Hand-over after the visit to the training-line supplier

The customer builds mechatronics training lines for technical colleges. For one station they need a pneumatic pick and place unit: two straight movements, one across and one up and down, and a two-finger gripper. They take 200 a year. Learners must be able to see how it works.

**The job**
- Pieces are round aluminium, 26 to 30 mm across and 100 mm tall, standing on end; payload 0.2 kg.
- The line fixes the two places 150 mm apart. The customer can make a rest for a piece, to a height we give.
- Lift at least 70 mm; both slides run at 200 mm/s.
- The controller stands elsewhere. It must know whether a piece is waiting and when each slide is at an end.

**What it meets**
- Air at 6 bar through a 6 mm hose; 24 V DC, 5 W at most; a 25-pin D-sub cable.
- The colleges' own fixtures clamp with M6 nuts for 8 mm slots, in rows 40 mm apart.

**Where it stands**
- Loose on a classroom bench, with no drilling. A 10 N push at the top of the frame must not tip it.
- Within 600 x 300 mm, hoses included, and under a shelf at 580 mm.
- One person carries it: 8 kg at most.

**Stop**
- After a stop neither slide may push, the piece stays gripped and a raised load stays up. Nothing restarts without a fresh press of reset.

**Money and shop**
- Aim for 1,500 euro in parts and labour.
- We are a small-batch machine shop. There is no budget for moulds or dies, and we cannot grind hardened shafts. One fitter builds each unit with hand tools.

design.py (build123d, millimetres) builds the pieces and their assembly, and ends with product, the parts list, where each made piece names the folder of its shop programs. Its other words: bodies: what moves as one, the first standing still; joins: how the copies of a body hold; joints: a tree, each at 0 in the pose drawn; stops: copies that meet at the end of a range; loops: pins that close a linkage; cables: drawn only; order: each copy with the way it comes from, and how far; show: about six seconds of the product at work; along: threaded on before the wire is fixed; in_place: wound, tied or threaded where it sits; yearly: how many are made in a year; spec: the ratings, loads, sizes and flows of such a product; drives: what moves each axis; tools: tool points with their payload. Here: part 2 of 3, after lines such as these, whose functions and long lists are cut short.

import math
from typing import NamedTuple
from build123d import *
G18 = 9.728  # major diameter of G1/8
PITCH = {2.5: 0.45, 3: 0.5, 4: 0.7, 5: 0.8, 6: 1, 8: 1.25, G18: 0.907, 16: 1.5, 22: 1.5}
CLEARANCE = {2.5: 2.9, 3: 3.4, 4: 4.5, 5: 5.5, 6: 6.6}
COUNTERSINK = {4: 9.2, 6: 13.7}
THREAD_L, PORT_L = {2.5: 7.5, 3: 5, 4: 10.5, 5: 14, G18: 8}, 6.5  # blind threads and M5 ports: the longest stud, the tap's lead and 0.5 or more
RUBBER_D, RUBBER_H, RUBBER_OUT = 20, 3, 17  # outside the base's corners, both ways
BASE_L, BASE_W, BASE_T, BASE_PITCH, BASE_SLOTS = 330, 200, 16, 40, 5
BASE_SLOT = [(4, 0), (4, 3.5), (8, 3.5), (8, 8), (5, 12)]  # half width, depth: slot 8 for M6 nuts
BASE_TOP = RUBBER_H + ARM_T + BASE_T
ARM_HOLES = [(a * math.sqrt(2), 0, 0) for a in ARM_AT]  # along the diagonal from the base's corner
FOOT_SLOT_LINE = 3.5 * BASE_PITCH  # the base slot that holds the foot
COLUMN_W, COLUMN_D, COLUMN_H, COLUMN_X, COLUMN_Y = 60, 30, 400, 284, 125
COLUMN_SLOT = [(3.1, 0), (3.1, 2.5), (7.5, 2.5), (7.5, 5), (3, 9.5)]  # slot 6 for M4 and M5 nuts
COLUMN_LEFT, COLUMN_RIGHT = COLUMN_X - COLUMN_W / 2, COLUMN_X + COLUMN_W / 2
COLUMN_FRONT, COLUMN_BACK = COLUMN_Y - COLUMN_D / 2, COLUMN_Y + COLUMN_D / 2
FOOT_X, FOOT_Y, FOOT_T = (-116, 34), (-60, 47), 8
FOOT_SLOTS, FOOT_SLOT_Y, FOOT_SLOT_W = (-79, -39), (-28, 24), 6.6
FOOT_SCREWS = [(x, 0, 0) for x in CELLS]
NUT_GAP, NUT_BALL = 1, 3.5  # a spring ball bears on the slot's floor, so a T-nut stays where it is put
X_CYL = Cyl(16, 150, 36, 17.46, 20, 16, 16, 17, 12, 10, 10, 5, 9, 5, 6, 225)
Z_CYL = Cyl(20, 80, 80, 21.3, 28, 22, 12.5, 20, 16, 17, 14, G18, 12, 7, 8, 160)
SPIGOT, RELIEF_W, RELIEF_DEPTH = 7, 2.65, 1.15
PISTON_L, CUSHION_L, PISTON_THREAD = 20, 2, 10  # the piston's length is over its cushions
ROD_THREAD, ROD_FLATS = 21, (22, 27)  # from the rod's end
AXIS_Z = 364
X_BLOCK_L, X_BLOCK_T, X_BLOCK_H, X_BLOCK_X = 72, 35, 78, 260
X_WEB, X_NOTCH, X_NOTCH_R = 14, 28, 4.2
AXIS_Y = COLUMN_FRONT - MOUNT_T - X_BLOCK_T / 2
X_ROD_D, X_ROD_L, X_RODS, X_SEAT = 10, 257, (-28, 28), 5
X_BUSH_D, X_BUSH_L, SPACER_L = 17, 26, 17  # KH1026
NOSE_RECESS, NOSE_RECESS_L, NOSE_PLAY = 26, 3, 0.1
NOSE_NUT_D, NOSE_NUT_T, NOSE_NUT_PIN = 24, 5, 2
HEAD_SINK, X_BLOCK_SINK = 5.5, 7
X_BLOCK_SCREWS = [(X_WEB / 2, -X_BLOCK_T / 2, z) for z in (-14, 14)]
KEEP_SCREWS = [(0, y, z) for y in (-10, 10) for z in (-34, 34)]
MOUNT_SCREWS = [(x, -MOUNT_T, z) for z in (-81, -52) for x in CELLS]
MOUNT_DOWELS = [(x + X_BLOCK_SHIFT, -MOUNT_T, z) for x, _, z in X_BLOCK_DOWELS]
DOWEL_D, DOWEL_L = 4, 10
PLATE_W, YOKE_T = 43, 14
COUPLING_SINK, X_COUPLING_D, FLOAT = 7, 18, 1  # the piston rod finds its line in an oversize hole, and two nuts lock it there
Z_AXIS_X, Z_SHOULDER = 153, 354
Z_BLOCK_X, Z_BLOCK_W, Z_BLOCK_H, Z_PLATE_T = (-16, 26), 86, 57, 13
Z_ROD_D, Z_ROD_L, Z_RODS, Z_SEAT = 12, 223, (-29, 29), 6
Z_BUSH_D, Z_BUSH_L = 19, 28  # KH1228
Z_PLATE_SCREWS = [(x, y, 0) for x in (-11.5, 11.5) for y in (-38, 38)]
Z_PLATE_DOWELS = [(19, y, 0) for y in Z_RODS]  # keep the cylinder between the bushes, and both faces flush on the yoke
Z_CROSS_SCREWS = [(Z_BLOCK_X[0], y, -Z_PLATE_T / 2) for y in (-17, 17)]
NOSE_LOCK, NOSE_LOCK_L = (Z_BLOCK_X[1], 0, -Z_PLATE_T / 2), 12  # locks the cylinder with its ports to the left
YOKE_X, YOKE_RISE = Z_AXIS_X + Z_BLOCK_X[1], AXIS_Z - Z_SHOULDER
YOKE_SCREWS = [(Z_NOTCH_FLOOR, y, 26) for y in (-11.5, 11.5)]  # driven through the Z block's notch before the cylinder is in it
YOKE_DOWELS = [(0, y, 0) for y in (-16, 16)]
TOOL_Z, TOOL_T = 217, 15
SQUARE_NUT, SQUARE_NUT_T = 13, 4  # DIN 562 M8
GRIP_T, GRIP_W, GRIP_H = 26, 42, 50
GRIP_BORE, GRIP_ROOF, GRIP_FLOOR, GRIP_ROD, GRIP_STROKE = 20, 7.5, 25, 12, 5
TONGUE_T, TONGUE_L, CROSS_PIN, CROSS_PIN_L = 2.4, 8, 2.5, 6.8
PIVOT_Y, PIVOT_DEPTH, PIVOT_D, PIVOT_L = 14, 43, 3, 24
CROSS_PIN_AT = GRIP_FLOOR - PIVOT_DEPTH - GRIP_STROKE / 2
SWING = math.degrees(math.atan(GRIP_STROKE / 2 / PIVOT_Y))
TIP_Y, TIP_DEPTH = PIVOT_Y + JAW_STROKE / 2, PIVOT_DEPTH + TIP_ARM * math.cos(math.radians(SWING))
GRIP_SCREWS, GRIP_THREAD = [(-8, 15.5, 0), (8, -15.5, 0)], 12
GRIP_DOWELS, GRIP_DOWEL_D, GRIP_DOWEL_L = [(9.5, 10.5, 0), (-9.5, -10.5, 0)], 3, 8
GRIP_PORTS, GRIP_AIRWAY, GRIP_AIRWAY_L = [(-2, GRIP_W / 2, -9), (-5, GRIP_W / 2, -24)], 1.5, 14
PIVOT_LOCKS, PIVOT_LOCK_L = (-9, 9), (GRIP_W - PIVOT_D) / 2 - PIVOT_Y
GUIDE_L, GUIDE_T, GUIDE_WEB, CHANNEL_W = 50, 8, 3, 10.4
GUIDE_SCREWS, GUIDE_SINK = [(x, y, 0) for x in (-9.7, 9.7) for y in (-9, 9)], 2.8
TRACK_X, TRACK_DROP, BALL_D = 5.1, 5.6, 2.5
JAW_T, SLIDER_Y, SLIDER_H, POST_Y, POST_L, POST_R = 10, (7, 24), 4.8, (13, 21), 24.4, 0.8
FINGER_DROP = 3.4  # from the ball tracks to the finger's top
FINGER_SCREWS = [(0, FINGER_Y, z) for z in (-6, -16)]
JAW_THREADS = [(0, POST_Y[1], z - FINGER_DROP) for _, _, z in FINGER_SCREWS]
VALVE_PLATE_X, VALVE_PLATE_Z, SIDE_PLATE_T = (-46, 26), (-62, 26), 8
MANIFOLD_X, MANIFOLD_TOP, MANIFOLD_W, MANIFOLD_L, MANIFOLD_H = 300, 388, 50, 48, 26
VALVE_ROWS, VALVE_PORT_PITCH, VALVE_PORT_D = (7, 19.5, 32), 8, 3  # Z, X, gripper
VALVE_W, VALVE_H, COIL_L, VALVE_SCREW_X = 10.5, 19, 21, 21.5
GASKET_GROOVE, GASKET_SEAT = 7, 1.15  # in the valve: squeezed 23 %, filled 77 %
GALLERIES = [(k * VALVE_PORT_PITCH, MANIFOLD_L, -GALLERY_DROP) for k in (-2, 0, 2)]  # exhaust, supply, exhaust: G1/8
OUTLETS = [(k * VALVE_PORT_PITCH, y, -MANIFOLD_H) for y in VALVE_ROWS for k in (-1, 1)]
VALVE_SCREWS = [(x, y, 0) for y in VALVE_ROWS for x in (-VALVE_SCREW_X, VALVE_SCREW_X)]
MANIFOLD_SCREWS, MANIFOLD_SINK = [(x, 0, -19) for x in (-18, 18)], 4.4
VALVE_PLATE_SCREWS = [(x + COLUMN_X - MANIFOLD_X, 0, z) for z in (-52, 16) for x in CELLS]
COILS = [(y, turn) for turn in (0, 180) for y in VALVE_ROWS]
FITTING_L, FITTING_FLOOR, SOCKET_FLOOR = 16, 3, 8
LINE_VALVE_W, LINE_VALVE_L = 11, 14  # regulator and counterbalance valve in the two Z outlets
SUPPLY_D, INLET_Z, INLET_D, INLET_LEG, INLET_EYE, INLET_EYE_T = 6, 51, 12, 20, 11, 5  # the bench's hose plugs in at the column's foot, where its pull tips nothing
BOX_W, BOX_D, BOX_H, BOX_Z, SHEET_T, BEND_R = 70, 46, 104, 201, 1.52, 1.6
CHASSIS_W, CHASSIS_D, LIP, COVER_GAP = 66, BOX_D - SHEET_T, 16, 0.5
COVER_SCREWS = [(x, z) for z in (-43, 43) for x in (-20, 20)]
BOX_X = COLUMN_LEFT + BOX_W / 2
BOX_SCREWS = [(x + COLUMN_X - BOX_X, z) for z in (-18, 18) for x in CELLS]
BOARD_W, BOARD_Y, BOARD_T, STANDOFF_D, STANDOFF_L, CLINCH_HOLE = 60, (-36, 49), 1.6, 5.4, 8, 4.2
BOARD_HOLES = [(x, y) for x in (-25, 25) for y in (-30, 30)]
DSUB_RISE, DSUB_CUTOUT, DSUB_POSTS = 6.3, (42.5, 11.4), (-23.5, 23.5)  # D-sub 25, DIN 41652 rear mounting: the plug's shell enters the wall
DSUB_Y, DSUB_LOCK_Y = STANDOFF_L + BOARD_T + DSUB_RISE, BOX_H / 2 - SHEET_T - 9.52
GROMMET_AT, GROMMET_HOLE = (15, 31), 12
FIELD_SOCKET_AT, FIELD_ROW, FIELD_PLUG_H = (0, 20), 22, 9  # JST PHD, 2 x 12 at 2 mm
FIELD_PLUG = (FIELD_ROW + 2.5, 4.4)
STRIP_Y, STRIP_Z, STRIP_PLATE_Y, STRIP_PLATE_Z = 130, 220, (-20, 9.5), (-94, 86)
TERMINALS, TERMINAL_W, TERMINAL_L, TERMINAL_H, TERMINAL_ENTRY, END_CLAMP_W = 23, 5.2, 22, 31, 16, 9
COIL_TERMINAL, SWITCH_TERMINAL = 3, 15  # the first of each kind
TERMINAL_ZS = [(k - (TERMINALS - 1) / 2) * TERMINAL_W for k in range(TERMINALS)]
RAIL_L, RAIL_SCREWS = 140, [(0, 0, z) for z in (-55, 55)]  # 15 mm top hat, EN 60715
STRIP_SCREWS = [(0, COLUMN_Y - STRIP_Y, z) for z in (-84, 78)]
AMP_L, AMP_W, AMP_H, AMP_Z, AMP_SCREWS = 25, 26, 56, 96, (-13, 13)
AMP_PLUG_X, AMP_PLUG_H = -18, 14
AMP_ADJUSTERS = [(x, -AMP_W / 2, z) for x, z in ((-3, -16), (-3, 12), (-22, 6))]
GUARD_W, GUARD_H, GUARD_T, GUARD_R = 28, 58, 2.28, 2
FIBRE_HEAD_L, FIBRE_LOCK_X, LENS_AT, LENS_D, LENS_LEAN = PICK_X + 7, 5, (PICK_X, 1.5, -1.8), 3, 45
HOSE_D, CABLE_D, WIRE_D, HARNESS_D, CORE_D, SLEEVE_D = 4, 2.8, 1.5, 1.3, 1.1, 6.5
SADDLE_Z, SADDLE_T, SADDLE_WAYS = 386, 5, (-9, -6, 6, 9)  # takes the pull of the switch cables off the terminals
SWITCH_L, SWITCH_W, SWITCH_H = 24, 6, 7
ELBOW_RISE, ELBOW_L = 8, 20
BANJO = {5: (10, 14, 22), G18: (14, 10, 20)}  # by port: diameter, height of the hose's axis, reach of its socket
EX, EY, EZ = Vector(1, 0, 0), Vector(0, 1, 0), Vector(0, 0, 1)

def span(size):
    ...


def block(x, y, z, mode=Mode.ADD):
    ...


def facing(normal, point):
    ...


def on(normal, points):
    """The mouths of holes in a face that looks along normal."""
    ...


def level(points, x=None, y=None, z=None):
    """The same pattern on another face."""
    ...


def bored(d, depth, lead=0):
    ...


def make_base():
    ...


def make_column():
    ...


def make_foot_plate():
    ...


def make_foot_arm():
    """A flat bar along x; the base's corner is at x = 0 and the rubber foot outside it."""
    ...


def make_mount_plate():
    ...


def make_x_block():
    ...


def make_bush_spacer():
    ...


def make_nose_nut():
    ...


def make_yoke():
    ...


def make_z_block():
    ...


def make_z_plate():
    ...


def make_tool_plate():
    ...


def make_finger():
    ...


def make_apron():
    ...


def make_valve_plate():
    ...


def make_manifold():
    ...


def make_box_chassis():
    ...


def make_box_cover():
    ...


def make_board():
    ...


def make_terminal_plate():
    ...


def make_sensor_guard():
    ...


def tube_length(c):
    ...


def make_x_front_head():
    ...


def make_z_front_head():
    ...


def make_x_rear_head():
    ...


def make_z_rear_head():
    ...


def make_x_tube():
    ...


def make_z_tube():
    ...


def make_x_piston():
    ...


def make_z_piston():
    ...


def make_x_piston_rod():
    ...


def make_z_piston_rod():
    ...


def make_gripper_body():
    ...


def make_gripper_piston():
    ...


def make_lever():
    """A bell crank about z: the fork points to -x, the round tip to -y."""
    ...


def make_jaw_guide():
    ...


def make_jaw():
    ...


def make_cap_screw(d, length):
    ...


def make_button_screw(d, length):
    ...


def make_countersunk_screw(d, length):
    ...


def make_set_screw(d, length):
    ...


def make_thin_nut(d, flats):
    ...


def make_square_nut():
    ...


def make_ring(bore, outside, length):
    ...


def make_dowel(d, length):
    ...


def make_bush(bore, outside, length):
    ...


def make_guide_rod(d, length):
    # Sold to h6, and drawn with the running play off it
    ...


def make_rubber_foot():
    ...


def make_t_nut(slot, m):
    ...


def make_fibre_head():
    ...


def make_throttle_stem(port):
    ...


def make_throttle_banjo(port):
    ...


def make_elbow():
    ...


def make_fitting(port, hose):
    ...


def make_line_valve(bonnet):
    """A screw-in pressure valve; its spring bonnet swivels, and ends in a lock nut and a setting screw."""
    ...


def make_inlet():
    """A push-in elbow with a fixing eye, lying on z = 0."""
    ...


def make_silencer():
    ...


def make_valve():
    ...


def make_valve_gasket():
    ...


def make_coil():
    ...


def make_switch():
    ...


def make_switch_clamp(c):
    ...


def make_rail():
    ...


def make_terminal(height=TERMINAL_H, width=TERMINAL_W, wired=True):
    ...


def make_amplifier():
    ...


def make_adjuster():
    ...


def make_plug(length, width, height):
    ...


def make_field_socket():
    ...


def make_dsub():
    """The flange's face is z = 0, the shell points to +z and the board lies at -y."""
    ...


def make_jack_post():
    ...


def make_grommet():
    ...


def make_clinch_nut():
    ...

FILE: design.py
def make_saddle():
    with BuildPart() as part:
        block((0, SADDLE_T), span(25), span(10))
        with Locations(*[(0, y) for y in SADDLE_WAYS]):
            block((0, CABLE_D - 0.2), span(3), span(10), Mode.SUBTRACT)
        with on(EX, [(SADDLE_T, 0, 0)]):
            bored(CLEARANCE[4], SADDLE_T)
    return part.part


def make_tie(bundle):
    with BuildPart() as part:
        Cylinder(bundle / 2 + 0.6, 3.6)
        block((bundle / 2 - 1, bundle / 2 + 3), span(4.5), span(6))
        Hole(bundle / 2 - 0.4)
    return part.part


# ================================================================ where things stand
def frame(origin, x, z):
    return Location(Plane(origin=origin, x_dir=x, z_dir=z))


def each(place, normal, points, sink=0):
    """Places for screws or pins in a pattern of holes, sunk below its face."""
    return [place * facing(normal, Vector(p) - normal * sink) for p in points]


def in_slots(place, normal, points):
    return [place * frame(p, EZ, normal) for p in points]


FLIP = Rot(180, 0, 0)
AT_ARMS = [Pos(x, y, RUBBER_H) * Rot(0, 0, turn)
           for x, y, turn in ((0, 0, 45), (BASE_L, 0, 135), (BASE_L, BASE_W, 225), (0, BASE_W, 315))]
AT_FOOT = Pos(COLUMN_X, COLUMN_Y, BASE_TOP)
AT_MOUNT = Pos(COLUMN_X, COLUMN_FRONT, AXIS_Z)
AT_X_BLOCK = Pos(X_BLOCK_X, AXIS_Y, AXIS_Z)
AT_YOKE = Pos(YOKE_X, AXIS_Y, AXIS_Z)
AT_Z_BLOCK = Pos(Z_AXIS_X, AXIS_Y, Z_SHOULDER)
AT_TOOL = Pos(Z_AXIS_X, AXIS_Y, TOOL_Z)
AT_GRIP_PISTON, AT_GUIDE = (AT_TOOL * Pos(0, 0, -depth) for depth in (GRIP_FLOOR, GRIP_H))
AT_SIDES = [AT_TOOL * Rot(0, 0, turn) for turn in (180, 0)]  # near, far
AT_JAWS = [side * Pos(0, 0, -GRIP_H - TRACK_DROP) for side in AT_SIDES]
AT_FINGERS = [jaw * Pos(0, 0, -FINGER_DROP) for jaw in AT_JAWS]
AT_MANIFOLD = Pos(MANIFOLD_X, COLUMN_BACK + SIDE_PLATE_T, MANIFOLD_TOP)
AT_COILS = [AT_MANIFOLD * Pos(0, y, 0) * Rot(0, 0, turn) * Pos(MANIFOLD_W / 2, 0, 0) for y, turn in COILS]
AT_VALVES = [AT_MANIFOLD * Pos(0, y, 0) for y in VALVE_ROWS]
AT_OUTLETS = [AT_MANIFOLD * frame(p, EX * math.copysign(1, p[0]), -EZ) for p in OUTLETS]
AT_SUPPLY = AT_MANIFOLD * facing(EY, GALLERIES[1])
AT_INLET = frame((COLUMN_RIGHT, COLUMN_Y, INLET_Z), EY, EX)
AT_BOX = Pos(BOX_X, COLUMN_BACK, BOX_Z)
AT_BOARD = AT_BOX * frame((0, STANDOFF_L, 0), EX, EY)
AT_FIELD_SOCKET = AT_BOARD * Pos(*FIELD_SOCKET_AT, BOARD_T)
AT_STRIP = Pos(COLUMN_RIGHT + SIDE_PLATE_T, STRIP_Y, STRIP_Z)
AT_SADDLE = Pos(COLUMN_RIGHT, COLUMN_Y, SADDLE_Z)
AT_AMP = Pos(COLUMN_LEFT, COLUMN_Y, AMP_Z)
AT_FIBRE_HEAD = Pos(0, FOOT_SLOT_LINE, BASE_TOP)
FOOT_CLAMPS = [Pos(COLUMN_X + x, FOOT_SLOT_LINE, BASE_TOP) for x in FOOT_SLOTS]
WASHER_T = 1.6


class Stack:
    """The places of one cylinder's parts; z runs from the nose's shoulder to the tail, and the ports look along x."""

    def __init__(self, c, front, plate, hose_turns, switch_shift):
        self.front = front
        self.tube = front * Pos(0, 0, c.front)
        self.rear = self.tube * Pos(0, 0, tube_length(c) + c.rear) * FLIP
        extended = self.tube * Pos(0, 0, SPIGOT)
        self.piston = extended * Pos(0, 0, c.stroke - c.out)
        heads = ((self.front, c.front), (self.rear, c.rear))
        self.ports = [head * frame((c.port_flat, 0, collar / 2), EZ, EX) for head, collar in heads]
        self.banjos = [port * Pos(0, 0, BANJO[c.port][1]) * Rot(0, 0, turn) for port, turn in zip(self.ports, hose_turns)]
        web = self.piston * Pos(0, 0, COUPLING_SINK - 1 - c.rod_l)
        self.web_faces = [web * Pos(0, 0, plate - COUPLING_SINK), web * FLIP]
        self.nuts = [face * Pos(0, 0, WASHER_T) for face in self.web_faces]
        self.clamps = [extended * Pos(0, 0, PISTON_L / 2 + switch_shift[0]), extended * Pos(0, 0, PISTON_L / 2 + c.stroke + switch_shift[1]) * FLIP]
        self.switches = [clamp * Pos(c.tube / 2, 0, 0) for clamp in self.clamps]
        self.leads = [switch * Pos(SWITCH_H / 2, 0, SWITCH_L / 2) for switch in self.switches]


XS = Stack(X_CYL, AT_X_BLOCK * frame((X_WEB, 0, 0), -EY, EX), YOKE_T, (60, -25), (3, 3))
ZS = Stack(Z_CYL, AT_Z_BLOCK * Rot(0, 0, 180), TOOL_T, (45, 180), (-3, 3))
AT_GRIP_PORTS = [AT_TOOL * frame(p, -EX, EY) * Rot(0, 0, turn) for p, turn in zip(GRIP_PORTS, (8, 15))]
AT_GRIP_BANJOS = [port * Pos(0, 0, rise) for port, rise in zip(AT_GRIP_PORTS, (ELBOW_RISE, BANJO[5][1]))]

# ================================================================ hoses and cables
FRAME, CARRIAGE, LIFT = "frame", "carriage", "lift"
# The bundle's middle line: from the valves over the column, round the loop for the X stroke, and down the Z cylinder.
SPINE = [(FRAME, (276, 226, 344)), (FRAME, (259, 236, 404)), (FRAME, (254, 228, 461)), (FRAME, (268, 190, 479)), (FRAME, (293, 145, 464)),
         (FRAME, (322, 106, 436)), (FRAME, (352, 100, 411)), (FRAME, (389, 100, 397)), (FRAME, (396, 84, 418)), (FRAME, (343, 76, 472)),
         (CARRIAGE, (276, 76, 508)), (CARRIAGE, (213, 76, 520)), (CARRIAGE, (151, 70, 524)), (CARRIAGE, (126, 66, 517)), (CARRIAGE, (115, 68, 486)),
         (CARRIAGE, (119, 75, 453))]
GRIP_LOOP = [(CARRIAGE, (118, 88, 389)), (CARRIAGE, (96, 100, 332)), (CARRIAGE, (73, 108, 289)), (CARRIAGE, (79, 111, 236))]
X_BRANCH = [(FRAME, (308, 76, 419)), (FRAME, (306, 56, 402)), (FRAME, (326, 53, 378)), (FRAME, (368, 56, 355)), (FRAME, (408, 57, 369))]
SPINE_TIES = (3, 4, 5, 7, 8, 9, 10, 11, 12, 13, 14, 15)
SEATS = (0, 60, 120, 180, 240, 300)  # each hose's place round the bundle
BUNDLE_R, PAIR_R, MARKER_L = 4.1, 2.1, 12
LOOM_AT, LOOM_PITCH, LOOM_TIES = (326, 106), 1.7, (214, 242, 266)
LOOM_TURN = Plane((330, 126, 310), EX, (0, 1, 0.6))  # the coil wires turn to the back of the column
SLEEVE = Plane((200, 130, 47), (0.1, 1, 0), (-1, 0.1, -0.15))  # the fibre's sleeve is tied shut here


def stations(route):
    """A plane across the route at each of its points, carried along without twist."""
    points = [Vector(p) for _, p in route]
    legs = [(b - a).normalized() for a, b in zip(points, points[1:])]
    side, planes = EY, []
    for (body, _), point, before, after in zip(route, points, legs[:1] + legs, legs + legs[-1:]):
        way = (before + after).normalized()
        side = (side - way * side.dot(way)).normalized()
        planes.append((body, Plane(origin=point, x_dir=side, z_dir=way)))
    return planes


def via(body, point, way):
    return [body, [round(v, 2) for v in Vector(point)], [round(v, 3) for v in Vector(way).normalized()]]


def end(body, place, point, way):
    """A cable's point and direction, given in a part's own coordinates."""
    plane = Plane(place)
    return via(body, plane.from_local_coords(point), plane.from_local_coords(way) - plane.origin)


def strand(planes, radius, degrees):
    a = math.radians(degrees)
    return [via(body, plane.from_local_coords((radius * math.cos(a), radius * math.sin(a), 0)), plane.z_dir) for body, plane in planes]


MAIN = stations([(FRAME, (295, 200, 318)), *SPINE, GRIP_LOOP[0]])[1:-1]
LOOP = stations([SPINE[-1], *GRIP_LOOP, (LIFT, (115, 111, 211))])[1:-1]
BRANCH = stations([SPINE[5], *X_BRANCH, (FRAME, (440, 62, 377))])[1:-1]


def hoses():
    def hose(outlet, seat, last, onward, body, banjo, reach):
        x, y, _ = OUTLETS[outlet]
        drop = LINE_VALVE_L if y == VALVE_ROWS[0] else 0
        sag = via(FRAME, (MANIFOLD_X + x - 4, 188 + y / 2 - drop / 2, 308 + y / 2 - drop / 2), (-0.3, 1, 0))
        return {"d": HOSE_D, "finish": "#1560c0 plastic", "through": [
            *(end(FRAME, AT_OUTLETS[outlet], (0, 0, drop + z), EZ) for z in (FITTING_FLOOR, FITTING_L)), sag, *strand(MAIN[:last + 1], BUNDLE_R, seat), *onward,
            *(end(body, banjo, (x, 0, 0), -EX) for x in (reach, SOCKET_FLOOR))]}

    small, large = BANJO[5][2], BANJO[G18][2]
    return [hose(2, SEATS[0], 5, [*strand(BRANCH[:1], PAIR_R + 1, 180), via(FRAME, (297, 61, 402), (-0.35, -0.3, -1))], FRAME, XS.banjos[0], small),
            hose(3, SEATS[1], 5, strand(BRANCH[:1], PAIR_R + 1, 0) + strand(BRANCH[1:], PAIR_R, 0), FRAME, XS.banjos[1], small),
            hose(1, SEATS[2], 15, [via(CARRIAGE, (128, 102, 401), (0.1, 0.15, -1))], CARRIAGE, ZS.banjos[0], large),
            hose(0, SEATS[3], 11, [via(CARRIAGE, (150, 74, 525), (-1, 0.2, 0))], CARRIAGE, ZS.banjos[1], large),
            hose(4, SEATS[4], 15, strand(LOOP, PAIR_R, 90), LIFT, AT_GRIP_BANJOS[0], ELBOW_L),
            hose(5, SEATS[5], 15, strand(LOOP, PAIR_R, 270), LIFT, AT_GRIP_BANJOS[1], small)]


def supply_hose():
    return {"d": SUPPLY_D, "finish": "#1560c0 plastic", "through": [
        *(end(FRAME, AT_SUPPLY, (0, 0, z), EZ) for z in (FITTING_FLOOR, FITTING_L)), via(FRAME, (312, 240, 349), (0.3, 0, -1)),
        via(FRAME, (332, 215, 206), (0, -0.3, -1)), via(FRAME, (330, 170, 111), (-0.2, -1, -0.6)),
        *(end(FRAME, AT_INLET, (INLET_EYE, y, INLET_D / 2), -EY) for y in (INLET_LEG, SOCKET_FLOOR))]}


def entry(terminal, side):
    """A wire leaves a terminal to the front (-1) or the back (1)."""
    return end(FRAME, AT_STRIP, (TERMINAL_ENTRY, side * (TERMINAL_L / 2 - 2), TERMINAL_ZS[terminal]), EY * side)


def sheath_end(k, aside=0):
    return via(FRAME, (332 + 3 * (k % 2) + aside, 105 + 3 * (k // 2), STRIP_Z + TERMINAL_ZS[SWITCH_TERMINAL + 2 * k] + 18), EZ)


def switch_cores():
    return [{"d": CORE_D, "finish": f"{colour} plastic", "through": [entry(SWITCH_TERMINAL + 2 * k + core, -1), sheath_end(k, (core - 0.5) * CORE_D)]}
            for k in range(len(SADDLE_WAYS)) for core, colour in enumerate(("brown", "blue"))]


def switch_cables():
    def cable(k, onward, body, lead):
        rise = [sheath_end(k), via(FRAME, (323, COLUMN_Y + SADDLE_WAYS[k] - 4, 328), (-0.3, 0.3, 1)),
                *(end(FRAME, AT_SADDLE, (CABLE_D / 2, SADDLE_WAYS[k], z), EZ) for z in (-15, 0, 30)),
                via(FRAME, (319 + k, 104 + 4 * k, 433 + 3 * k), (0.2, -1, 0))]
        return {"d": CABLE_D, "finish": "black rubber", "through": [
            *rise, *onward, end(body, lead, (0, 0, MARKER_L + 2), -EZ), end(body, lead, (0, 0, 0), -EZ)]}

    return [cable(0, [*strand(BRANCH[:1], PAIR_R + 1, 90), *strand(BRANCH[1:3], PAIR_R + 0.6, 110), via(FRAME, (345, 61, 364), EY)], FRAME, XS.leads[0]),
            cable(1, strand(BRANCH[:1], PAIR_R + 1, 270) + strand(BRANCH[1:4], PAIR_R + 0.6, 200), FRAME, XS.leads[1]),
            cable(2, strand(MAIN[6:], BUNDLE_R, SEATS[0]), CARRIAGE, ZS.leads[0]),
            cable(3, [*strand(MAIN[6:], BUNDLE_R, SEATS[1]), via(CARRIAGE, (127, 77, 432), (1, 0.5, 0))], CARRIAGE, ZS.leads[1])]


def wire(*through, d=WIRE_D):
    return {"d": d, "finish": "#d99a1c plastic", "through": list(through)}


def coil_wires():
    wires = []
    for k in range(2 * len(COILS)):
        terminal, coil = COIL_TERMINAL + k, AT_COILS[k // 2]
        u, v = (k % 4 - 1.5) * LOOM_PITCH, (k // 4 - 1) * LOOM_PITCH
        z = STRIP_Z + TERMINAL_ZS[terminal]
        ties = [tie for tie in LOOM_TIES if tie > z + 8]
        heights = [z + 16, *ties] if z + 20 < ties[0] else ties
        up = [*(via(FRAME, (LOOM_AT[0] + u, LOOM_AT[1] + v, h), EZ) for h in heights), end(FRAME, LOOM_TURN.location, (u, v, 0), EZ)]
        across = [via(FRAME, (296, 153 + u, 306 - v), -EX)] if COILS[k // 2][1] else []
        wires.append(wire(entry(terminal, -1), *up, *across, end(FRAME, coil, (COIL_L - 8, 4 * (k % 2) - 2, 0), EZ)))
    return wires


def amplifier_wires():
    return [wire(entry(k, -1), via(FRAME, (337, 111 - 2 * k, 150), -EZ), via(FRAME, (335, 128, 118 - 1.6 * k), (-0.3, 1, 0)),
                 via(FRAME, (305, 144, 127 - 2 * k), (-1, 0, 0.2)), via(FRAME, (262, 144, 140 + 2 * k), (-1, 0, 0.3)),
                 via(FRAME, (243 - 2 * k, 134, 145 + 2 * k), (-0.6, -1, 0)),
                 end(FRAME, AT_AMP, (AMP_PLUG_X + 2.5 * (1 - k), 0, AMP_H / 2 + AMP_PLUG_H), -EZ)) for k in range(3)]


def harness():
    packed = [((i + (j + 1) % 2 / 2) * HARNESS_D, j * HARNESS_D * math.sqrt(3) / 2) for j in range(-2, 3) for i in range(-3, 3)]
    seats = sorted(packed, key=lambda seat: math.hypot(*seat))[:TERMINALS]
    return [wire(entry(k, 1), via(FRAME, (335 + u, 153 + v, STRIP_Z + TERMINAL_ZS[k] - 14), -EZ), via(FRAME, (335 + u, 153 + v, 138), -EZ),
                 via(FRAME, (320, 162 + v, 120 - u), (-1, 0.6, 0)),
                 end(FRAME, AT_BOX, (GROMMET_AT[0] - u, GROMMET_AT[1] + v, -BOX_H / 2 - 8), EZ),
                 end(FRAME, AT_BOX, (GROMMET_AT[0] - u, GROMMET_AT[1] + v, -BOX_H / 2 + 8), EZ),
                 end(FRAME, AT_FIELD_SOCKET, (2 * (k // 2) - FIELD_ROW / 2, 1 - 2 * (k % 2), FIELD_PLUG_H), -EZ), d=HARNESS_D)
            for k, (u, v) in enumerate(seats)]


def fibre():
    mouth, tied = (end(FRAME, SLEEVE.location, (0, 0, z), EZ) for z in (-4, 0))
    return [{"d": 2.5, "finish": "black rubber", "through": [end(FRAME, AT_AMP, (-20, -3, -AMP_H / 2), -EZ), via(FRAME, (222, 126, 51), (-1, 0.2, -0.35)), mouth]},
            {"d": SLEEVE_D, "finish": "black rubber", "through": [
                mouth, tied, via(FRAME, (147, 136, 38), (-1, 0.1, -0.17)), via(FRAME, (83, FOOT_SLOT_LINE, 27), (-1, 0, -0.17)),
                end(FRAME, AT_FIBRE_HEAD, (FIBRE_HEAD_L, 0, -3.5), -EX)]}]


if __name__ == "__main__":
    def copies(piece, places):
        return [place * piece for place in places]

    ROD_ENDS_X, ROD_ENDS_Z = [(0, 0, z) for z in X_RODS], [(0, y, 0) for y in Z_RODS]
    SLOT_NUTS = (in_slots(AT_MOUNT, -EY, level(MOUNT_SCREWS, y=0)) + in_slots(AT_BOX, EY, [(x, 0, z) for x, z in BOX_SCREWS])
                 + in_slots(AT_MANIFOLD, EY, level(VALVE_PLATE_SCREWS, y=-SIDE_PLATE_T)) + in_slots(AT_STRIP, EX, level(STRIP_SCREWS, x=-SIDE_PLATE_T)))
    AT_LOOM_TIES = [Pos(*LOOM_AT, z) * Rot(0, 0, -60) for z in LOOM_TIES]
    SMALL_TIES = [*AT_LOOM_TIES, LOOM_TURN.location, *(Location(plane) for _, plane in BRANCH[2:] + LOOP), AT_BOX * Pos(*GROMMET_AT, 6.5 - BOX_H / 2)]
    SMALL_NUTS = in_slots(AT_AMP, -EX, [(0, 0, z) for z in AMP_SCREWS]) + [AT_INLET * Rot(0, 0, 90)] + in_slots(AT_SADDLE, EX, [(0, 0, 0)])

    def seated(m):
        """How far a countersunk head lies under the face."""
        return (COUNTERSINK[m] - 2.24 * m) / 2

    assembly = Compound(children=[
        Pos(0, BASE_W / 2, BASE_TOP - BASE_T / 2) * make_base(),  # Base-1
        *copies(make_foot_arm(), AT_ARMS),  # Foot arm
        *copies(make_countersunk_screw(4, 10), [p for arm in AT_ARMS for p in each(arm, -EZ, ARM_HOLES, seated(4))]),  # Arm screw
        *copies(make_rubber_foot(), [arm * Pos(-RUBBER_OUT * math.sqrt(2), 0, 0) for arm in AT_ARMS]),  # Rubber foot
        AT_FOOT * make_foot_plate(),  # Foot plate-1
        AT_FOOT * Pos(0, 0, FOOT_T) * make_column(),  # Column-1
        *copies(make_countersunk_screw(6, 25), each(AT_FOOT, -EZ, FOOT_SCREWS, seated(6))),  # Column screw
        *copies(make_t_nut(BASE_SLOT, 6), FOOT_CLAMPS),  # Base T-nut
        *copies(make_ring(6.4, 12, WASHER_T), [p * Pos(0, 0, FOOT_T) for p in FOOT_CLAMPS]),  # Foot washer
        *copies(make_cap_screw(6, 20), [p * Pos(0, 0, FOOT_T + WASHER_T) for p in FOOT_CLAMPS]),  # Foot screw
        *copies(make_t_nut(COLUMN_SLOT, 5), SLOT_NUTS),  # Column T-nut
        AT_MOUNT * make_mount_plate(),  # Mount plate-1
        *copies(make_cap_screw(5, 12), each(AT_MOUNT, -EY, MOUNT_SCREWS, HEAD_SINK)),  # Mount screw
        *copies(make_dowel(DOWEL_D, DOWEL_L), each(AT_MOUNT, -EY, MOUNT_DOWELS, DOWEL_L / 2) + each(AT_YOKE, -EX, YOKE_DOWELS, DOWEL_L / 2)),  # Dowel
        AT_X_BLOCK * make_x_block(),  # X block-1
        *copies(make_cap_screw(5, 35), each(AT_X_BLOCK, -EY, X_BLOCK_SCREWS, X_BLOCK_SINK)),  # X block screw
        *copies(make_bush(X_ROD_D, X_BUSH_D, X_BUSH_L), each(AT_X_BLOCK, EX, level(ROD_ENDS_X, x=X_BUSH_L + SPACER_L) + ROD_ENDS_X)),  # X ball bush
        *copies(make_bush_spacer(), each(AT_X_BLOCK, EX, level(ROD_ENDS_X, x=X_BUSH_L))),  # Bush spacer
        *copies(make_button_screw(4, 6), each(AT_X_BLOCK, -EX, KEEP_SCREWS)),  # Bush screw
        XS.front * make_x_front_head(),  # X front head-1
        XS.rear * make_x_rear_head(),  # X rear head-1
        XS.tube * make_x_tube(),  # X tube-1
        XS.piston * make_x_piston(),  # X piston-1
        XS.piston * make_x_piston_rod(),  # X piston rod-1
        *copies(make_ring(6.4, 12, WASHER_T), XS.web_faces),  # X rod washer
        *copies(make_thin_nut(6, 10), XS.nuts),  # X rod nut
        AT_X_BLOCK * facing(-EX, (NOSE_RECESS_L, 0, 0)) * make_nose_nut(),  # Nose nut-1
        AT_YOKE * make_yoke(),  # Yoke-1
        *copies(make_guide_rod(X_ROD_D, X_ROD_L), each(AT_YOKE, EX, level(ROD_ENDS_X, x=YOKE_T), X_SEAT)),  # X guide rod
        *copies(make_cap_screw(5, 16), each(AT_YOKE, -EX, ROD_ENDS_X, HEAD_SINK) + each(AT_TOOL, -EZ, ROD_ENDS_Z, HEAD_SINK)),  # Rod screw
        *copies(make_cap_screw(5, 16), each(AT_Z_BLOCK, -EX, YOKE_SCREWS, HEAD_SINK)),  # Yoke screw
        AT_Z_BLOCK * make_z_block(),  # Z block-1
        AT_Z_BLOCK * make_z_plate(),  # Z plate-1
        *copies(make_dowel(DOWEL_D, DOWEL_L), each(AT_Z_BLOCK, EZ, Z_PLATE_DOWELS, DOWEL_L / 2)),  # Dowel
        *copies(make_cap_screw(4, 20), each(AT_Z_BLOCK, -EZ, level(Z_PLATE_SCREWS, z=-Z_PLATE_T))),  # Z plate screw
        *copies(make_cap_screw(5, 45), each(AT_Z_BLOCK, -EX, Z_CROSS_SCREWS, HEAD_SINK)),  # Z cross screw
        *copies(make_bush(Z_ROD_D, Z_BUSH_D, Z_BUSH_L), each(AT_Z_BLOCK, EZ, level(ROD_ENDS_Z, z=Z_BUSH_L) + ROD_ENDS_Z)),  # Z ball bush
        ZS.front * make_z_front_head(),  # Z front head-1
        AT_Z_BLOCK * facing(EX, (Z_CYL.nose / 2 + NOSE_LOCK_L, *NOSE_LOCK[1:])) * make_set_screw(5, NOSE_LOCK_L),  # Nose set screw-1
        ZS.rear * make_z_rear_head(),  # Z rear head-1
        ZS.tube * make_z_tube(),  # Z tube-1
        ZS.piston * make_z_piston(),  # Z piston-1
        ZS.piston * make_z_piston_rod(),  # Z piston rod-1
        ZS.web_faces[0] * make_ring(8.4, 16, WASHER_T),  # Z rod washer-1
        ZS.nuts[0] * make_thin_nut(8, 13),  # Z rod nut-1
        ZS.web_faces[1] * make_square_nut(),  # Square nut-1
        AT_TOOL * make_tool_plate(),  # Tool plate-1
        *copies(make_guide_rod(Z_ROD_D, Z_ROD_L), each(AT_TOOL, EZ, level(ROD_ENDS_Z, z=TOOL_T), Z_SEAT)),  # Z guide rod
        AT_TOOL * make_gripper_body(),  # Gripper body-1
        *copies(make_cap_screw(4, 25), each(AT_TOOL, EZ, level(GRIP_SCREWS, z=TOOL_T))),  # Gripper screw
        *copies(make_dowel(GRIP_DOWEL_D, GRIP_DOWEL_L), each(AT_TOOL, EZ, GRIP_DOWELS, GRIP_DOWEL_L / 2)),  # Gripper dowel
        AT_GRIP_PISTON * make_gripper_piston(),  # Gripper piston-1
        AT_GRIP_PISTON * facing(EX, (-CROSS_PIN_L / 2, 0, CROSS_PIN_AT)) * make_dowel(CROSS_PIN, CROSS_PIN_L),  # Cross pin-1
        *copies(make_lever(), [side * frame((0, PIVOT_Y, -PIVOT_DEPTH), EY, EX) * Rot(0, 0, SWING) for side in AT_SIDES]),  # Lever
        *copies(make_dowel(PIVOT_D, PIVOT_L), [side * facing(EX, (-PIVOT_L / 2, PIVOT_Y, -PIVOT_DEPTH)) for side in AT_SIDES]),  # Pivot pin
        *copies(make_set_screw(3, 5), [side * facing(EY, (x, PIVOT_Y + PIVOT_D / 2 + 5, -PIVOT_DEPTH)) for side in AT_SIDES for x in PIVOT_LOCKS]),  # Pivot set screw
        AT_GUIDE * make_jaw_guide(),  # Jaw guide-1
        *copies(make_cap_screw(2.5, 10), each(AT_GUIDE, -EZ, level(GUIDE_SCREWS, z=-GUIDE_T), GUIDE_SINK)),  # Guide screw
        *copies(make_jaw(), AT_JAWS),  # Jaw
        *copies(make_finger(), AT_FINGERS),  # Finger
        *copies(make_apron(), AT_FINGERS),  # Apron
        *copies(make_countersunk_screw(4, 20), [p for finger in AT_FINGERS for p in each(finger, EY, FINGER_SCREWS, seated(4))]),  # Finger screw
        *copies(make_throttle_stem(5), XS.ports + AT_GRIP_PORTS[1:]),  # Small throttle
        *copies(make_throttle_banjo(5), XS.banjos + AT_GRIP_BANJOS[1:]),  # Small banjo
        *copies(make_throttle_stem(G18), ZS.ports),  # Large throttle
        *copies(make_throttle_banjo(G18), ZS.banjos),  # Large banjo
        AT_GRIP_BANJOS[0] * make_elbow(),  # Elbow-1
        *copies(make_switch(), XS.switches + ZS.switches),  # Reed switch
        *copies(make_switch_clamp(X_CYL), XS.clamps),  # X switch band
        *copies(make_switch_clamp(Z_CYL), ZS.clamps),  # Z switch band
        *copies(make_ring(CABLE_D, 5.5, MARKER_L), [lead * Pos(0, 0, 1) for lead in XS.leads + ZS.leads]),  # Cable tag
        AT_MANIFOLD * make_valve_plate(),  # Valve plate-1
        AT_MANIFOLD * make_manifold(),  # Manifold-1
        *copies(make_cap_screw(4, 12), each(AT_MANIFOLD, -EY, level(MANIFOLD_SCREWS, y=-SIDE_PLATE_T), MANIFOLD_SINK)),  # Manifold screw
        *copies(make_cap_screw(5, 10), each(AT_MANIFOLD, EY, VALVE_PLATE_SCREWS, HEAD_SINK) + each(AT_STRIP, EX, STRIP_SCREWS, HEAD_SINK)),  # Plate screw
        *copies(make_valve_gasket(), [valve * Pos(0, 0, GASKET_SEAT / 2) for valve in AT_VALVES]),  # Valve gasket
        *copies(make_valve(), AT_VALVES[:2]),  # Valve
        *copies(make_coil(), AT_COILS[::3] + AT_COILS[1::3]),  # Solenoid
        AT_VALVES[2] * make_valve(),  # Gripper valve-1
        *copies(make_coil(), AT_COILS[2::3]),  # Gripper solenoid
        *copies(make_cap_screw(2.5, 25), each(AT_MANIFOLD, EZ, level(VALVE_SCREWS, z=VALVE_H))),  # Valve screw
        AT_OUTLETS[0] * make_line_valve(12),  # Down regulator-1
        AT_OUTLETS[1] * make_line_valve(8),  # Counterbalance valve-1
        *copies(make_fitting(5, HOSE_D), AT_OUTLETS[2:]),  # Outlet fitting
        AT_SUPPLY * make_fitting(G18, SUPPLY_D),  # Supply fitting-1
        AT_INLET * make_inlet(),  # Air inlet-1
        AT_INLET * Pos(0, 0, INLET_EYE_T) * make_button_screw(4, 12),  # Inlet screw-1
        *copies(make_silencer(), each(AT_MANIFOLD, EY, GALLERIES[::2])),  # Silencer
        AT_BOX * make_box_chassis(),  # Box chassis-1
        AT_BOX * make_box_cover(),  # Box cover-1
        *copies(make_button_screw(5, 10), each(AT_BOX, EY, [(x, SHEET_T, z) for x, z in BOX_SCREWS])),  # Box screw

        *copies(make_clinch_nut(), each(AT_BOX, -EY, [(x, CHASSIS_D - SHEET_T, z) for x, z in COVER_SCREWS])),  # Clinch nut
        *copies(make_button_screw(3, 6), each(AT_BOX, EY, [(x, BOX_D, z) for x, z in COVER_SCREWS])),  # Cover screw
        *copies(make_ring(3, STANDOFF_D, STANDOFF_L), [AT_BOARD * Pos(x, y, -STANDOFF_L) for x, y in BOARD_HOLES]),  # Standoff
        AT_BOARD * make_board(),  # Board-1
        *copies(make_button_screw(3, 6), [AT_BOARD * Pos(x, y, BOARD_T) for x, y in BOARD_HOLES]),  # Board screw
        AT_BOX * frame((0, DSUB_Y, SHEET_T - BOX_H / 2), -EX, -EZ) * make_dsub(),  # D-sub socket-1
        *copies(make_jack_post(), each(AT_BOX, -EZ, [(x, DSUB_Y, -BOX_H / 2) for x in DSUB_POSTS])),  # Jack post
        AT_FIELD_SOCKET * make_field_socket(),  # Field socket-1
        AT_FIELD_SOCKET * Pos(0, 0, 1.5) * make_plug(*FIELD_PLUG, FIELD_PLUG_H - 1.5),  # Field plug-1
        AT_BOX * Pos(*GROMMET_AT, -BOX_H / 2) * make_grommet(),  # Grommet-1
        AT_STRIP * make_terminal_plate(),  # Terminal plate-1
        AT_STRIP * make_rail(),  # Rail-1
        *copies(make_button_screw(3, 8), each(AT_STRIP, EX, level(RAIL_SCREWS, x=1))),  # Rail screw
        *copies(make_terminal(), [AT_STRIP * Pos(0, 0, z) for z in TERMINAL_ZS]),  # Terminal
        *copies(make_terminal(TERMINAL_H - 3, END_CLAMP_W, False), [AT_STRIP * Pos(0, 0, z) for z in span(TERMINALS * TERMINAL_W + END_CLAMP_W)]),  # End clamp
        AT_AMP * make_amplifier(),  # Amplifier-1
        *copies(make_adjuster(), each(AT_AMP, -EY, AMP_ADJUSTERS)),  # Adjuster
        AT_AMP * Pos(AMP_PLUG_X, 0, AMP_H / 2) * make_plug(11, 7, AMP_PLUG_H),  # Amplifier plug-1
        AT_AMP * frame((-AMP_L, 0, 0), EZ, -EX) * make_sensor_guard(),  # Sensor guard-1
        *copies(make_button_screw(4, 35), each(AT_AMP, -EX, [(-AMP_L - GUARD_T, 0, z) for z in AMP_SCREWS])),  # Guard screw
        *copies(make_t_nut(COLUMN_SLOT, 4), SMALL_NUTS),  # Small T-nut
        AT_SADDLE * make_saddle(),  # Cable saddle-1
        AT_SADDLE * facing(EX, (SADDLE_T, 0, 0)) * make_button_screw(4, 12),  # Saddle screw-1
        AT_FIBRE_HEAD * make_fibre_head(),  # Fibre head-1
        AT_FIBRE_HEAD * Pos(FIBRE_LOCK_X, 0, 0) * make_set_screw(4, 12),  # Head set screw-1
        *copies(make_tie(2 * BUNDLE_R + HOSE_D), [Location(plane) for _, plane in [BRANCH[0], *(MAIN[k] for k in SPINE_TIES)]]),  # Large tie
        *copies(make_tie(2 * PAIR_R + HOSE_D), SMALL_TIES),  # Small tie
        SLEEVE.location * Rot(0, 0, -90) * make_tie(SLEEVE_D),  # Sleeve tie-1
    ])


# ================================================================ product
def n(name, first, last=None):
    return [f"{name}-{k}" for k in range(first, (last or first) + 1)]


def thread(male, d, start, stop):
    return {"male": male, "d": d, "pitch": PITCH[d], "from": [0, 0, start], "to": [0, 0, stop]}


def holes(d, normal, points, depth):
    """The tapped holes in a bought unit's face that looks along normal."""
    return [{"male": False, "d": d, "pitch": PITCH[d], "from": list(p), "to": list(Vector(p) - normal * depth)} for p in points]


def made(name, material="aluminium 6061-T6", finish="anodised aluminium", **more):
    return {name: {"folder": name.lower().replace(" ", "_"), "material": material, "finish": finish, **more}}


def bought(name, what, material, finish, grams, **more):
    return {name: {"bought": what, "material": material, "finish": finish, "grams": grams, **more}}


def put(names, way, travel=40):
    return {"put": [names] if isinstance(names, str) else names, "from": list(way), "travel": travel}


def group(name, first, *steps):
    return {"group": name, "steps": [{"put": [first]}, *steps]}


def t_nut(name, slot, m, grams):
    return bought(name, f"T-slot nut M{m} with spring ball, slot {2 * slot[0][0]:.0f}", *STEEL, grams, threads=[thread(False, m, -NUT_GAP, NUT_GAP - slot[-1][1])])


def cylinder_pieces(a, c, joules, grams):
    unit = f"round pneumatic cylinder, bore {c.bore}, stroke {c.stroke}, double acting, magnetic piston, elastic cushions {joules} J, extended rod"
    front, rear = (holes(c.port, EX, [(c.port_flat, 0, collar / 2)], c.port_depth) for collar in (c.front, c.rear))
    return {**bought(f"{a} front head", unit, *ALUMINIUM, grams[0], threads=[thread(True, c.nose, -RELIEF_W, -c.nose_l), *front]),
            **bought(f"{a} rear head", unit, *ALUMINIUM, grams[1], threads=rear), **bought(f"{a} tube", unit, *STAINLESS, grams[2]),
            **bought(f"{a} piston", unit, *ALUMINIUM, grams[3], threads=[thread(False, c.rod, 0, PISTON_THREAD)]),
            **bought(f"{a} piston rod", unit, *STAINLESS, grams[4],
                     threads=[thread(True, c.rod, ROD_THREAD - c.rod_l, -c.rod_l), thread(True, c.rod, 0, PISTON_THREAD)]),
            f"{a} rod washer": {"bought": f"ISO7089 M{c.rod}"}, f"{a} rod nut": {"bought": f"ISO4035 M{c.rod}"},
            **bought(f"{a} switch band", f"band clip for a cylinder switch, bore {c.bore}", "PA6", "grey plastic", 4, flexible=True)}


def barrel(a):
    return [f"{a} {p}-1" for p in ("front head", "rear head", "tube")]


def plunger(a):
    return [f"{a} piston-1", f"{a} piston rod-1"]


def jaw_body(k):
    return [f"Jaw-{k}", f"Finger-{k}", f"Apron-{k}", *n("Finger screw", 2 * k - 1, 2 * k)]


def in_gripper(y, depth):
    return [Z_AXIS_X, AXIS_Y + y, TOOL_Z - depth]


def air(inlet, outlet, bore, **pose):
    ends = {key: [round(v, 2) for v in place.position] for key, place in (("in", inlet), ("out", outlet))}
    return {"of": "air", "bar": 6, **ends, "bore": bore, **({"open": pose} if pose else {})}


def cylinder_flows(c, stack, **pose):
    """From each hose socket into the chamber at that end."""
    return [air(banjo * Pos(BANJO[c.port][2] - 2, 0, 0), head * Pos(c.bore / 2 - 2.5, 0, collar + SPIGOT + 5), 2, **pose)
            for banjo, head, collar in zip(stack.banjos, (stack.front, stack.rear), (c.front, c.rear))]


def thrust(bore, rod=0):
    """Newtons at 6 bar."""
    return round(0.6 * math.pi / 4 * (bore ** 2 - rod ** 2))


SIDES = (("near", -1), ("far", 1))
STANDARD = {"Rubber foot": "FOOT 20x3", "Arm screw": "ISO10642 M4x10", "Column screw": "ISO10642 M6x25", "Foot washer": "ISO7089 M6", "Foot screw": "ISO4762 M6x20",
            "Mount screw": "ISO4762 M5x12", "Dowel": "ISO2338 4x10", "X block screw": "ISO4762 M5x35", "Bush screw": "ISO7380 M4x6",
            "Rod screw": "ISO4762 M5x16", "Yoke screw": "ISO4762 M5x16", "Z plate screw": "ISO4762 M4x20", "Z cross screw": "ISO4762 M5x45",
            "Gripper screw": "ISO4762 M4x25", "Gripper dowel": "ISO2338 3x8", "Finger screw": "ISO10642 M4x20", "Inlet screw": "ISO7380 M4x12",
            "Manifold screw": "ISO4762 M4x12", "Plate screw": "ISO4762 M5x10", "Valve screw": "ISO4762 M2.5x25", "Box screw": "ISO7380 M5x10",
            "Clinch nut": "CLINCH M3", "Cover screw": "ISO7380 M3x6", "Board screw": "ISO7380 M3x6",
            "Rail screw": "ISO7380 M3x8", "Guard screw": "ISO7380 M4x35", "Saddle screw": "ISO7380 M4x12", "Head set screw": "ISO4026 M4x12"}
STEEL, BRASS, BLUE = ("mild steel S235", "zinc steel"), ("brass C360", "nickel"), ("PBT-GF30", "#23338f plastic")
ALUMINIUM, STAINLESS, HARDENED = ("aluminium 6061-T6", "anodised aluminium"), ("stainless steel 304", "polished stainless steel"), ("stainless steel 420", "steel")
SHAFT, SHAFTING = "hardened and ground, one end tapped M5", ("hardened shaft steel", "polished steel")
SMALL_THROTTLE, LARGE_THROTTLE = (f"one-way flow control, meter-in, banjo {port} to 4 mm push-in" for port in ("M5", "G1/8"))
SLIDE_VALVE = "5/3 solenoid valve, two coils, spring centred, exhaust centre, 10 mm, base ported, 24 V 0.5 W"
GRIP_VALVE = "5/2 solenoid valve, two coils, bistable, 10 mm, base ported, 24 V 0.5 W"
AMPLIFIER, FIELD = "fibre-optic amplifier, PNP, 24 V 1 W, with plug", "JST PHD connector, 24 ways, 3 A"
GRIPPER = "parallel gripper with its double-acting pneumatic cylinder, bore 20, jaw stroke 10, hardened levers, preloaded ball guide"
GRIPPER_CASE = ["Gripper body-1", "Jaw guide-1", *n("Guide screw", 1, 4), *n("Pivot pin", 1, 2), *n("Pivot set screw", 1, 4)]
GRIPPER_PLUNGER = ["Gripper piston-1", "Cross pin-1"]

product = {
    "name": "Pneumatic pick and place unit",
    "yearly": 200,
    "pieces": {
        **made("Base", "aluminium 6063-T6"), **made("Column", "aluminium 6063-T6"), **made("Foot plate"), **made("Foot arm"), **made("Mount plate"),
        **made("X block"), **made("Bush spacer", finish="aluminium"), **made("Yoke"), **made("Z block"), **made("Tool plate"),
        **made("Z plate", threads=[thread(False, Z_CYL.nose, 0, -Z_PLATE_T)]),
        **made("Nose nut", "stainless steel 303", "stainless steel", threads=[thread(False, X_CYL.nose, 0, NOSE_NUT_T)]),
        **made("Finger"), **made("Apron"), **made("Valve plate"), **made("Manifold"), **made("Terminal plate"),
        **made("Box chassis", "aluminium 5052-H32", "aluminium"), **made("Box cover", "aluminium 5052-H32", "black paint"),
        **made("Sensor guard", "aluminium 5052-H32"), **made("Board", "FR4", "green plastic"),
        **{name: {"bought": size, **({"finish": "zinc steel"} if "screw" in name else {})} for name, size in STANDARD.items()},
        **cylinder_pieces("X", X_CYL, 0.15, (22, 18, 56, 14, 50)), **cylinder_pieces("Z", Z_CYL, 0.2, (52, 46, 38, 24, 64)),
        **bought("Gripper body", GRIPPER, *ALUMINIUM, 100, threads=holes(4, EZ, GRIP_SCREWS, GRIP_THREAD) + holes(5, EY, GRIP_PORTS, PORT_L)),
        **bought("Gripper piston", GRIPPER, *ALUMINIUM, 22), **bought("Cross pin", GRIPPER, *HARDENED, 0.3),
        **bought("Lever", GRIPPER, "stainless steel 420", "blackened steel", 6), **bought("Pivot pin", GRIPPER, *HARDENED, 1.3),
        **bought("Pivot set screw", GRIPPER, *STEEL, 0.2), **bought("Jaw guide", GRIPPER, *HARDENED, 55), **bought("Guide screw", GRIPPER, *STEEL, 0.6),
        **bought("Jaw", GRIPPER, *HARDENED, 18, threads=holes(4, EY, JAW_THREADS, POST_Y[1] - POST_Y[0])),
        **t_nut("Base T-nut", BASE_SLOT, 6, 12), **t_nut("Column T-nut", COLUMN_SLOT, 5, 6), **t_nut("Small T-nut", COLUMN_SLOT, 4, 6),
        **bought("Square nut", "square thin nut DIN 562 M8", *STEEL, 4, threads=[thread(False, Z_CYL.rod, 0, SQUARE_NUT_T)]),
        **bought("X guide rod", f"linear shaft {X_ROD_D} x {X_ROD_L}, {SHAFT}", *SHAFTING, 155, threads=[thread(False, 5, 0, THREAD_L[5])]),
        **bought("Z guide rod", f"linear shaft {Z_ROD_D} x {Z_ROD_L}, {SHAFT}", *SHAFTING, 195, threads=[thread(False, 5, 0, THREAD_L[5])]),
        **bought("X ball bush", "linear ball bushing KH1026-PP, sealed, 10 x 17 x 26", "bearing steel 100Cr6", "steel", 14.5),
        **bought("Z ball bush", "linear ball bushing KH1228-PP, sealed, 12 x 19 x 28", "bearing steel 100Cr6", "steel", 18.5),
        **bought("Nose set screw", "set screw M5 x 12 with a brass tip", *STEEL, 1.5, threads=[thread(True, 5, 0, -NOSE_LOCK_L)]),
        **bought("Small throttle", SMALL_THROTTLE, *BRASS, 6, threads=[thread(True, 5, 0, -3.5)]), **bought("Small banjo", SMALL_THROTTLE, *BLUE, 2),
        **bought("Large throttle", LARGE_THROTTLE, *BRASS, 14, threads=[thread(True, G18, 0, -4.9)]), **bought("Large banjo", LARGE_THROTTLE, *BLUE, 3),
        **bought("Elbow", "one-way flow control, meter-in, slotted screw, elbow M5 to 4 mm push-in", "PBT-GF30", "black plastic", 4, threads=[thread(True, 5, -8, -11.5)]),
        **bought("Outlet fitting", "push-in fitting M5 to 4 mm, inside hexagon", *BRASS, 4, threads=[thread(True, 5, 0, -4)]),
        **bought("Down regulator", "screw-in pressure regulator with reverse flow, M5 to 4 mm push-in, set to 3.5 bar", *BLUE, 14, threads=[thread(True, 5, 0, -4)]),
        **bought("Counterbalance valve", "screw-in back-pressure valve with bypass check, M5 to 4 mm push-in, set to 0.4 bar", *BLUE, 12,
                 threads=[thread(True, 5, 0, -4)]),
        **bought("Supply fitting", "push-in fitting with non-return valve, G1/8 to 6 mm", *BRASS, 10, threads=[thread(True, G18, 0, -4)]),
        **bought("Air inlet", "push-in elbow union 6 mm with fixing eye", "PBT-GF30", "black plastic", 6),
        **bought("Silencer", "sintered silencer G1/8", "sintered bronze", "bronze", 7, threads=[thread(True, G18, 0, -5.5)]),
        **bought("Valve", SLIDE_VALVE, "aluminium A380", "aluminium", 25), **bought("Solenoid", SLIDE_VALVE, "PBT-GF30", "black plastic", 14),
        **bought("Gripper valve", GRIP_VALVE, "aluminium A380", "aluminium", 25), **bought("Gripper solenoid", GRIP_VALVE, "PBT-GF30", "black plastic", 14),
        **bought("Valve gasket", "moulded bead gasket, supplied with the 10 mm valve", "rubber NBR", "black rubber", 0.2),
        **bought("Reed switch", "cylinder reed switch 24 V 40 mA with LED and two-core lead", "PA6", "light grey plastic", 3),
        **bought("Cable tag", "cable marker sleeve", "PVC", "white plastic", 0.2),
        **bought("Cable saddle", "double cable saddle 2 x 6 x 2.6, for M4", "PA6", "black plastic", 1),
        **bought("Large tie", "cable tie 3.6 x 100", "PA6", "white plastic", 0.2), **bought("Small tie", "cable tie 3.6 x 70", "PA6", "white plastic", 0.2),
        **bought("Sleeve tie", "black cable tie 3.6 x 70", "PA6", "black plastic", 0.2),
        **bought("D-sub socket", "D-sub 25 socket, right angle, for boards, 3 A", "PBT-GF30", "nickel", 14,
                 threads=holes(3, EZ, [(x, 0, 0) for x in DSUB_POSTS], 6)),
        **bought("Standoff", "self-clinching standoff M3 x 8, barrel 5.4", *STEEL, 1, threads=[thread(False, 3, STANDOFF_L, 0)]),
        **bought("Jack post", "D-sub jack post M3", *BRASS, 1, threads=[thread(True, 3, 0, -6)]),
        **bought("Field socket", FIELD, "PA6", "white plastic", 1), **bought("Field plug", FIELD, "PA6", "white plastic", 1),
        **bought("Grommet", "rubber grommet for a 12 mm hole", "rubber EPDM", "black rubber", 0.6),
        **bought("Rail", "top hat rail 15 x 5.5, EN 60715, 140 long", *STEEL, 25),
        **bought("Terminal", "clip-on mini terminal block 2.5 mm2, 24 A, for 15 mm rail", "PA6", "light grey plastic", 3.5),
        **bought("End clamp", "clip-on end clamp for 15 mm rail", "PA6", "black plastic", 3),
        **bought("Amplifier", AMPLIFIER, "ABS", "black plastic", 40), **bought("Adjuster", AMPLIFIER, *BRASS, 0.3),
        **bought("Amplifier plug", AMPLIFIER, "PA6", "white plastic", 1),
        **bought("Fibre head", "side-view diffuse optical fibre, range 100, in a holder for slot 8", "PA6", "black plastic", 6,
                 threads=holes(4, EZ, [(FIBRE_LOCK_X, 0, 0)], 10)),
    },
    "bodies": {
        FRAME: ["Base-1"],
        CARRIAGE: ["Yoke-1", "Z block-1", "Z plate-1", *plunger("X"), *n("X rod washer", 1, 2), *n("X rod nut", 1, 2), *n("X guide rod", 1, 2),
                   *barrel("Z"), *n("Z switch band", 1, 2), *n("Rod screw", 1, 2), *n("Yoke screw", 1, 2), *n("Dowel", 3, 6),
                   *n("Z plate screw", 1, 4), *n("Z cross screw", 1, 2), *n("Z ball bush", 1, 4), *n("Large throttle", 1, 2), *n("Large banjo", 1, 2),
                   "Nose set screw-1", *n("Reed switch", 3, 4), *n("Cable tag", 3, 4), *n("Large tie", 8, 13), *n("Small tie", 8, 11)],
        LIFT: ["Tool plate-1", *GRIPPER_CASE, *plunger("Z"), "Z rod washer-1", "Z rod nut-1", "Square nut-1", *n("Z guide rod", 1, 2), *n("Rod screw", 3, 4),
               *n("Gripper screw", 1, 2), *n("Gripper dowel", 1, 2), "Small throttle-3", "Small banjo-3", "Elbow-1"],
        "gripper piston": GRIPPER_PLUNGER,
        "near lever": ["Lever-1"], "far lever": ["Lever-2"], "near jaw": jaw_body(1), "far jaw": jaw_body(2),
    },
    "joins": [
        *([name, f"{a} block-1", "press"] for a in "XZ" for name in n(f"{a} ball bush", 1, 4)),
        *([f"Rubber foot-{k}", f"Foot arm-{k}", "glue"] for k in range(1, 5)),
        *([name, "Mount plate-1", "press"] for name in n("Dowel", 1, 2)), *([name, "Yoke-1", "press"] for name in n("Dowel", 3, 4)),
        *([name, "Z plate-1", "press"] for name in n("Dowel", 5, 6)), *([name, "Tool plate-1", "press"] for name in n("Gripper dowel", 1, 2)),
        *([f"{a} switch band-{k}", f"{a} tube-1", "clamp"] for a in "XZ" for k in (1, 2)),
        *([f"{a} switch band-{k}", f"Reed switch-{k + first}", "clamp"] for a, first in (("X", 0), ("Z", 2)) for k in (1, 2)),
        *([name, "Box chassis-1", "press"] for name in n("Clinch nut", 1, 4) + n("Standoff", 1, 4)),
        ["D-sub socket-1", "Board-1", "solder"], ["Field socket-1", "Board-1", "solder"],
        *([name, "Rail-1", "clamp"] for name in n("Terminal", 1, TERMINALS) + n("End clamp", 1, 2)),
    ],
    "joints": [
        {"name": "traverse", "type": "slide", "on": FRAME, "moves": CARRIAGE, "at": [X_BLOCK_X, AXIS_Y, AXIS_Z], "axis": [-1, 0, 0],
         "range": [-X_CYL.out, X_CYL.stroke - X_CYL.out]},
        {"name": "lift", "type": "slide", "on": CARRIAGE, "moves": LIFT, "at": [Z_AXIS_X, AXIS_Y, Z_SHOULDER], "axis": [0, 0, 1], "range": [0, Z_CYL.stroke]},
        {"name": "grip", "type": "slide", "on": LIFT, "moves": "gripper piston", "at": in_gripper(0, GRIP_FLOOR), "axis": [0, 0, 1], "range": [0, GRIP_STROKE]},
        *({"name": f"{side} lever", "type": "hinge", "on": LIFT, "moves": f"{side} lever", "at": in_gripper(s * PIVOT_Y, PIVOT_DEPTH), "axis": [-s, 0, 0]}
          for side, s in SIDES),
        *({"name": f"{side} jaw", "type": "slide", "on": LIFT, "moves": f"{side} jaw", "at": in_gripper(s * TIP_Y, GRIP_H + TRACK_DROP), "axis": [0, -s, 0]}
          for side, s in SIDES),
    ],
    "loops": [
        *({"type": "slot", "between": [f"{side} lever", "gripper piston"], "at": in_gripper(0, GRIP_FLOOR - CROSS_PIN_AT), "axis": [1, 0, 0],
           "along": [0, s * PIVOT_Y, GRIP_STROKE / 2]} for side, s in SIDES),
        *({"type": "slot", "between": [f"{side} jaw", f"{side} lever"], "at": in_gripper(s * TIP_Y, TIP_DEPTH), "axis": [1, 0, 0], "along": [0, 0, 1]}
          for side, s in SIDES),
    ],
    "stops": [
        {"joint": "traverse", "at": -X_CYL.out, "between": ["X piston-1", "X rear head-1"]},
        {"joint": "traverse", "at": X_CYL.stroke - X_CYL.out, "between": ["X piston-1", "X front head-1"]},
        {"joint": "lift", "at": 0, "between": ["Z piston-1", "Z front head-1"]},
        {"joint": "lift", "at": Z_CYL.stroke, "between": ["Z piston-1", "Z rear head-1"]},
        {"joint": "grip", "at": 0, "between": ["Gripper piston-1", "Gripper body-1"]},
        {"joint": "grip", "at": GRIP_STROKE, "between": ["Gripper piston-1", "Gripper body-1"]},
    ],
    "drives": [  # at 6 bar before seal friction: rated on the rod side, peak on the full piston; the throttles set the speeds
        {"joint": "traverse", "by": ["X tube-1", "X piston-1"], "rated": thrust(X_CYL.bore, X_CYL.rod), "peak": thrust(X_CYL.bore), "speed": 200},
        # Z lifts with this force; its regulator lets it push down with 99 N only
        {"joint": "lift", "by": ["Z tube-1", "Z piston-1"], "rated": thrust(Z_CYL.bore, Z_CYL.rod), "peak": thrust(Z_CYL.bore, Z_CYL.rod), "speed": 200},
        {"joint": "grip", "by": ["Gripper body-1", "Gripper piston-1"], "rated": thrust(GRIP_BORE, GRIP_ROD), "peak": thrust(GRIP_BORE), "speed": 50},
    ],
    "tools": [{"on": "Gripper body-1", "at": in_gripper(0, 100), "payload_kg": 0.2}],
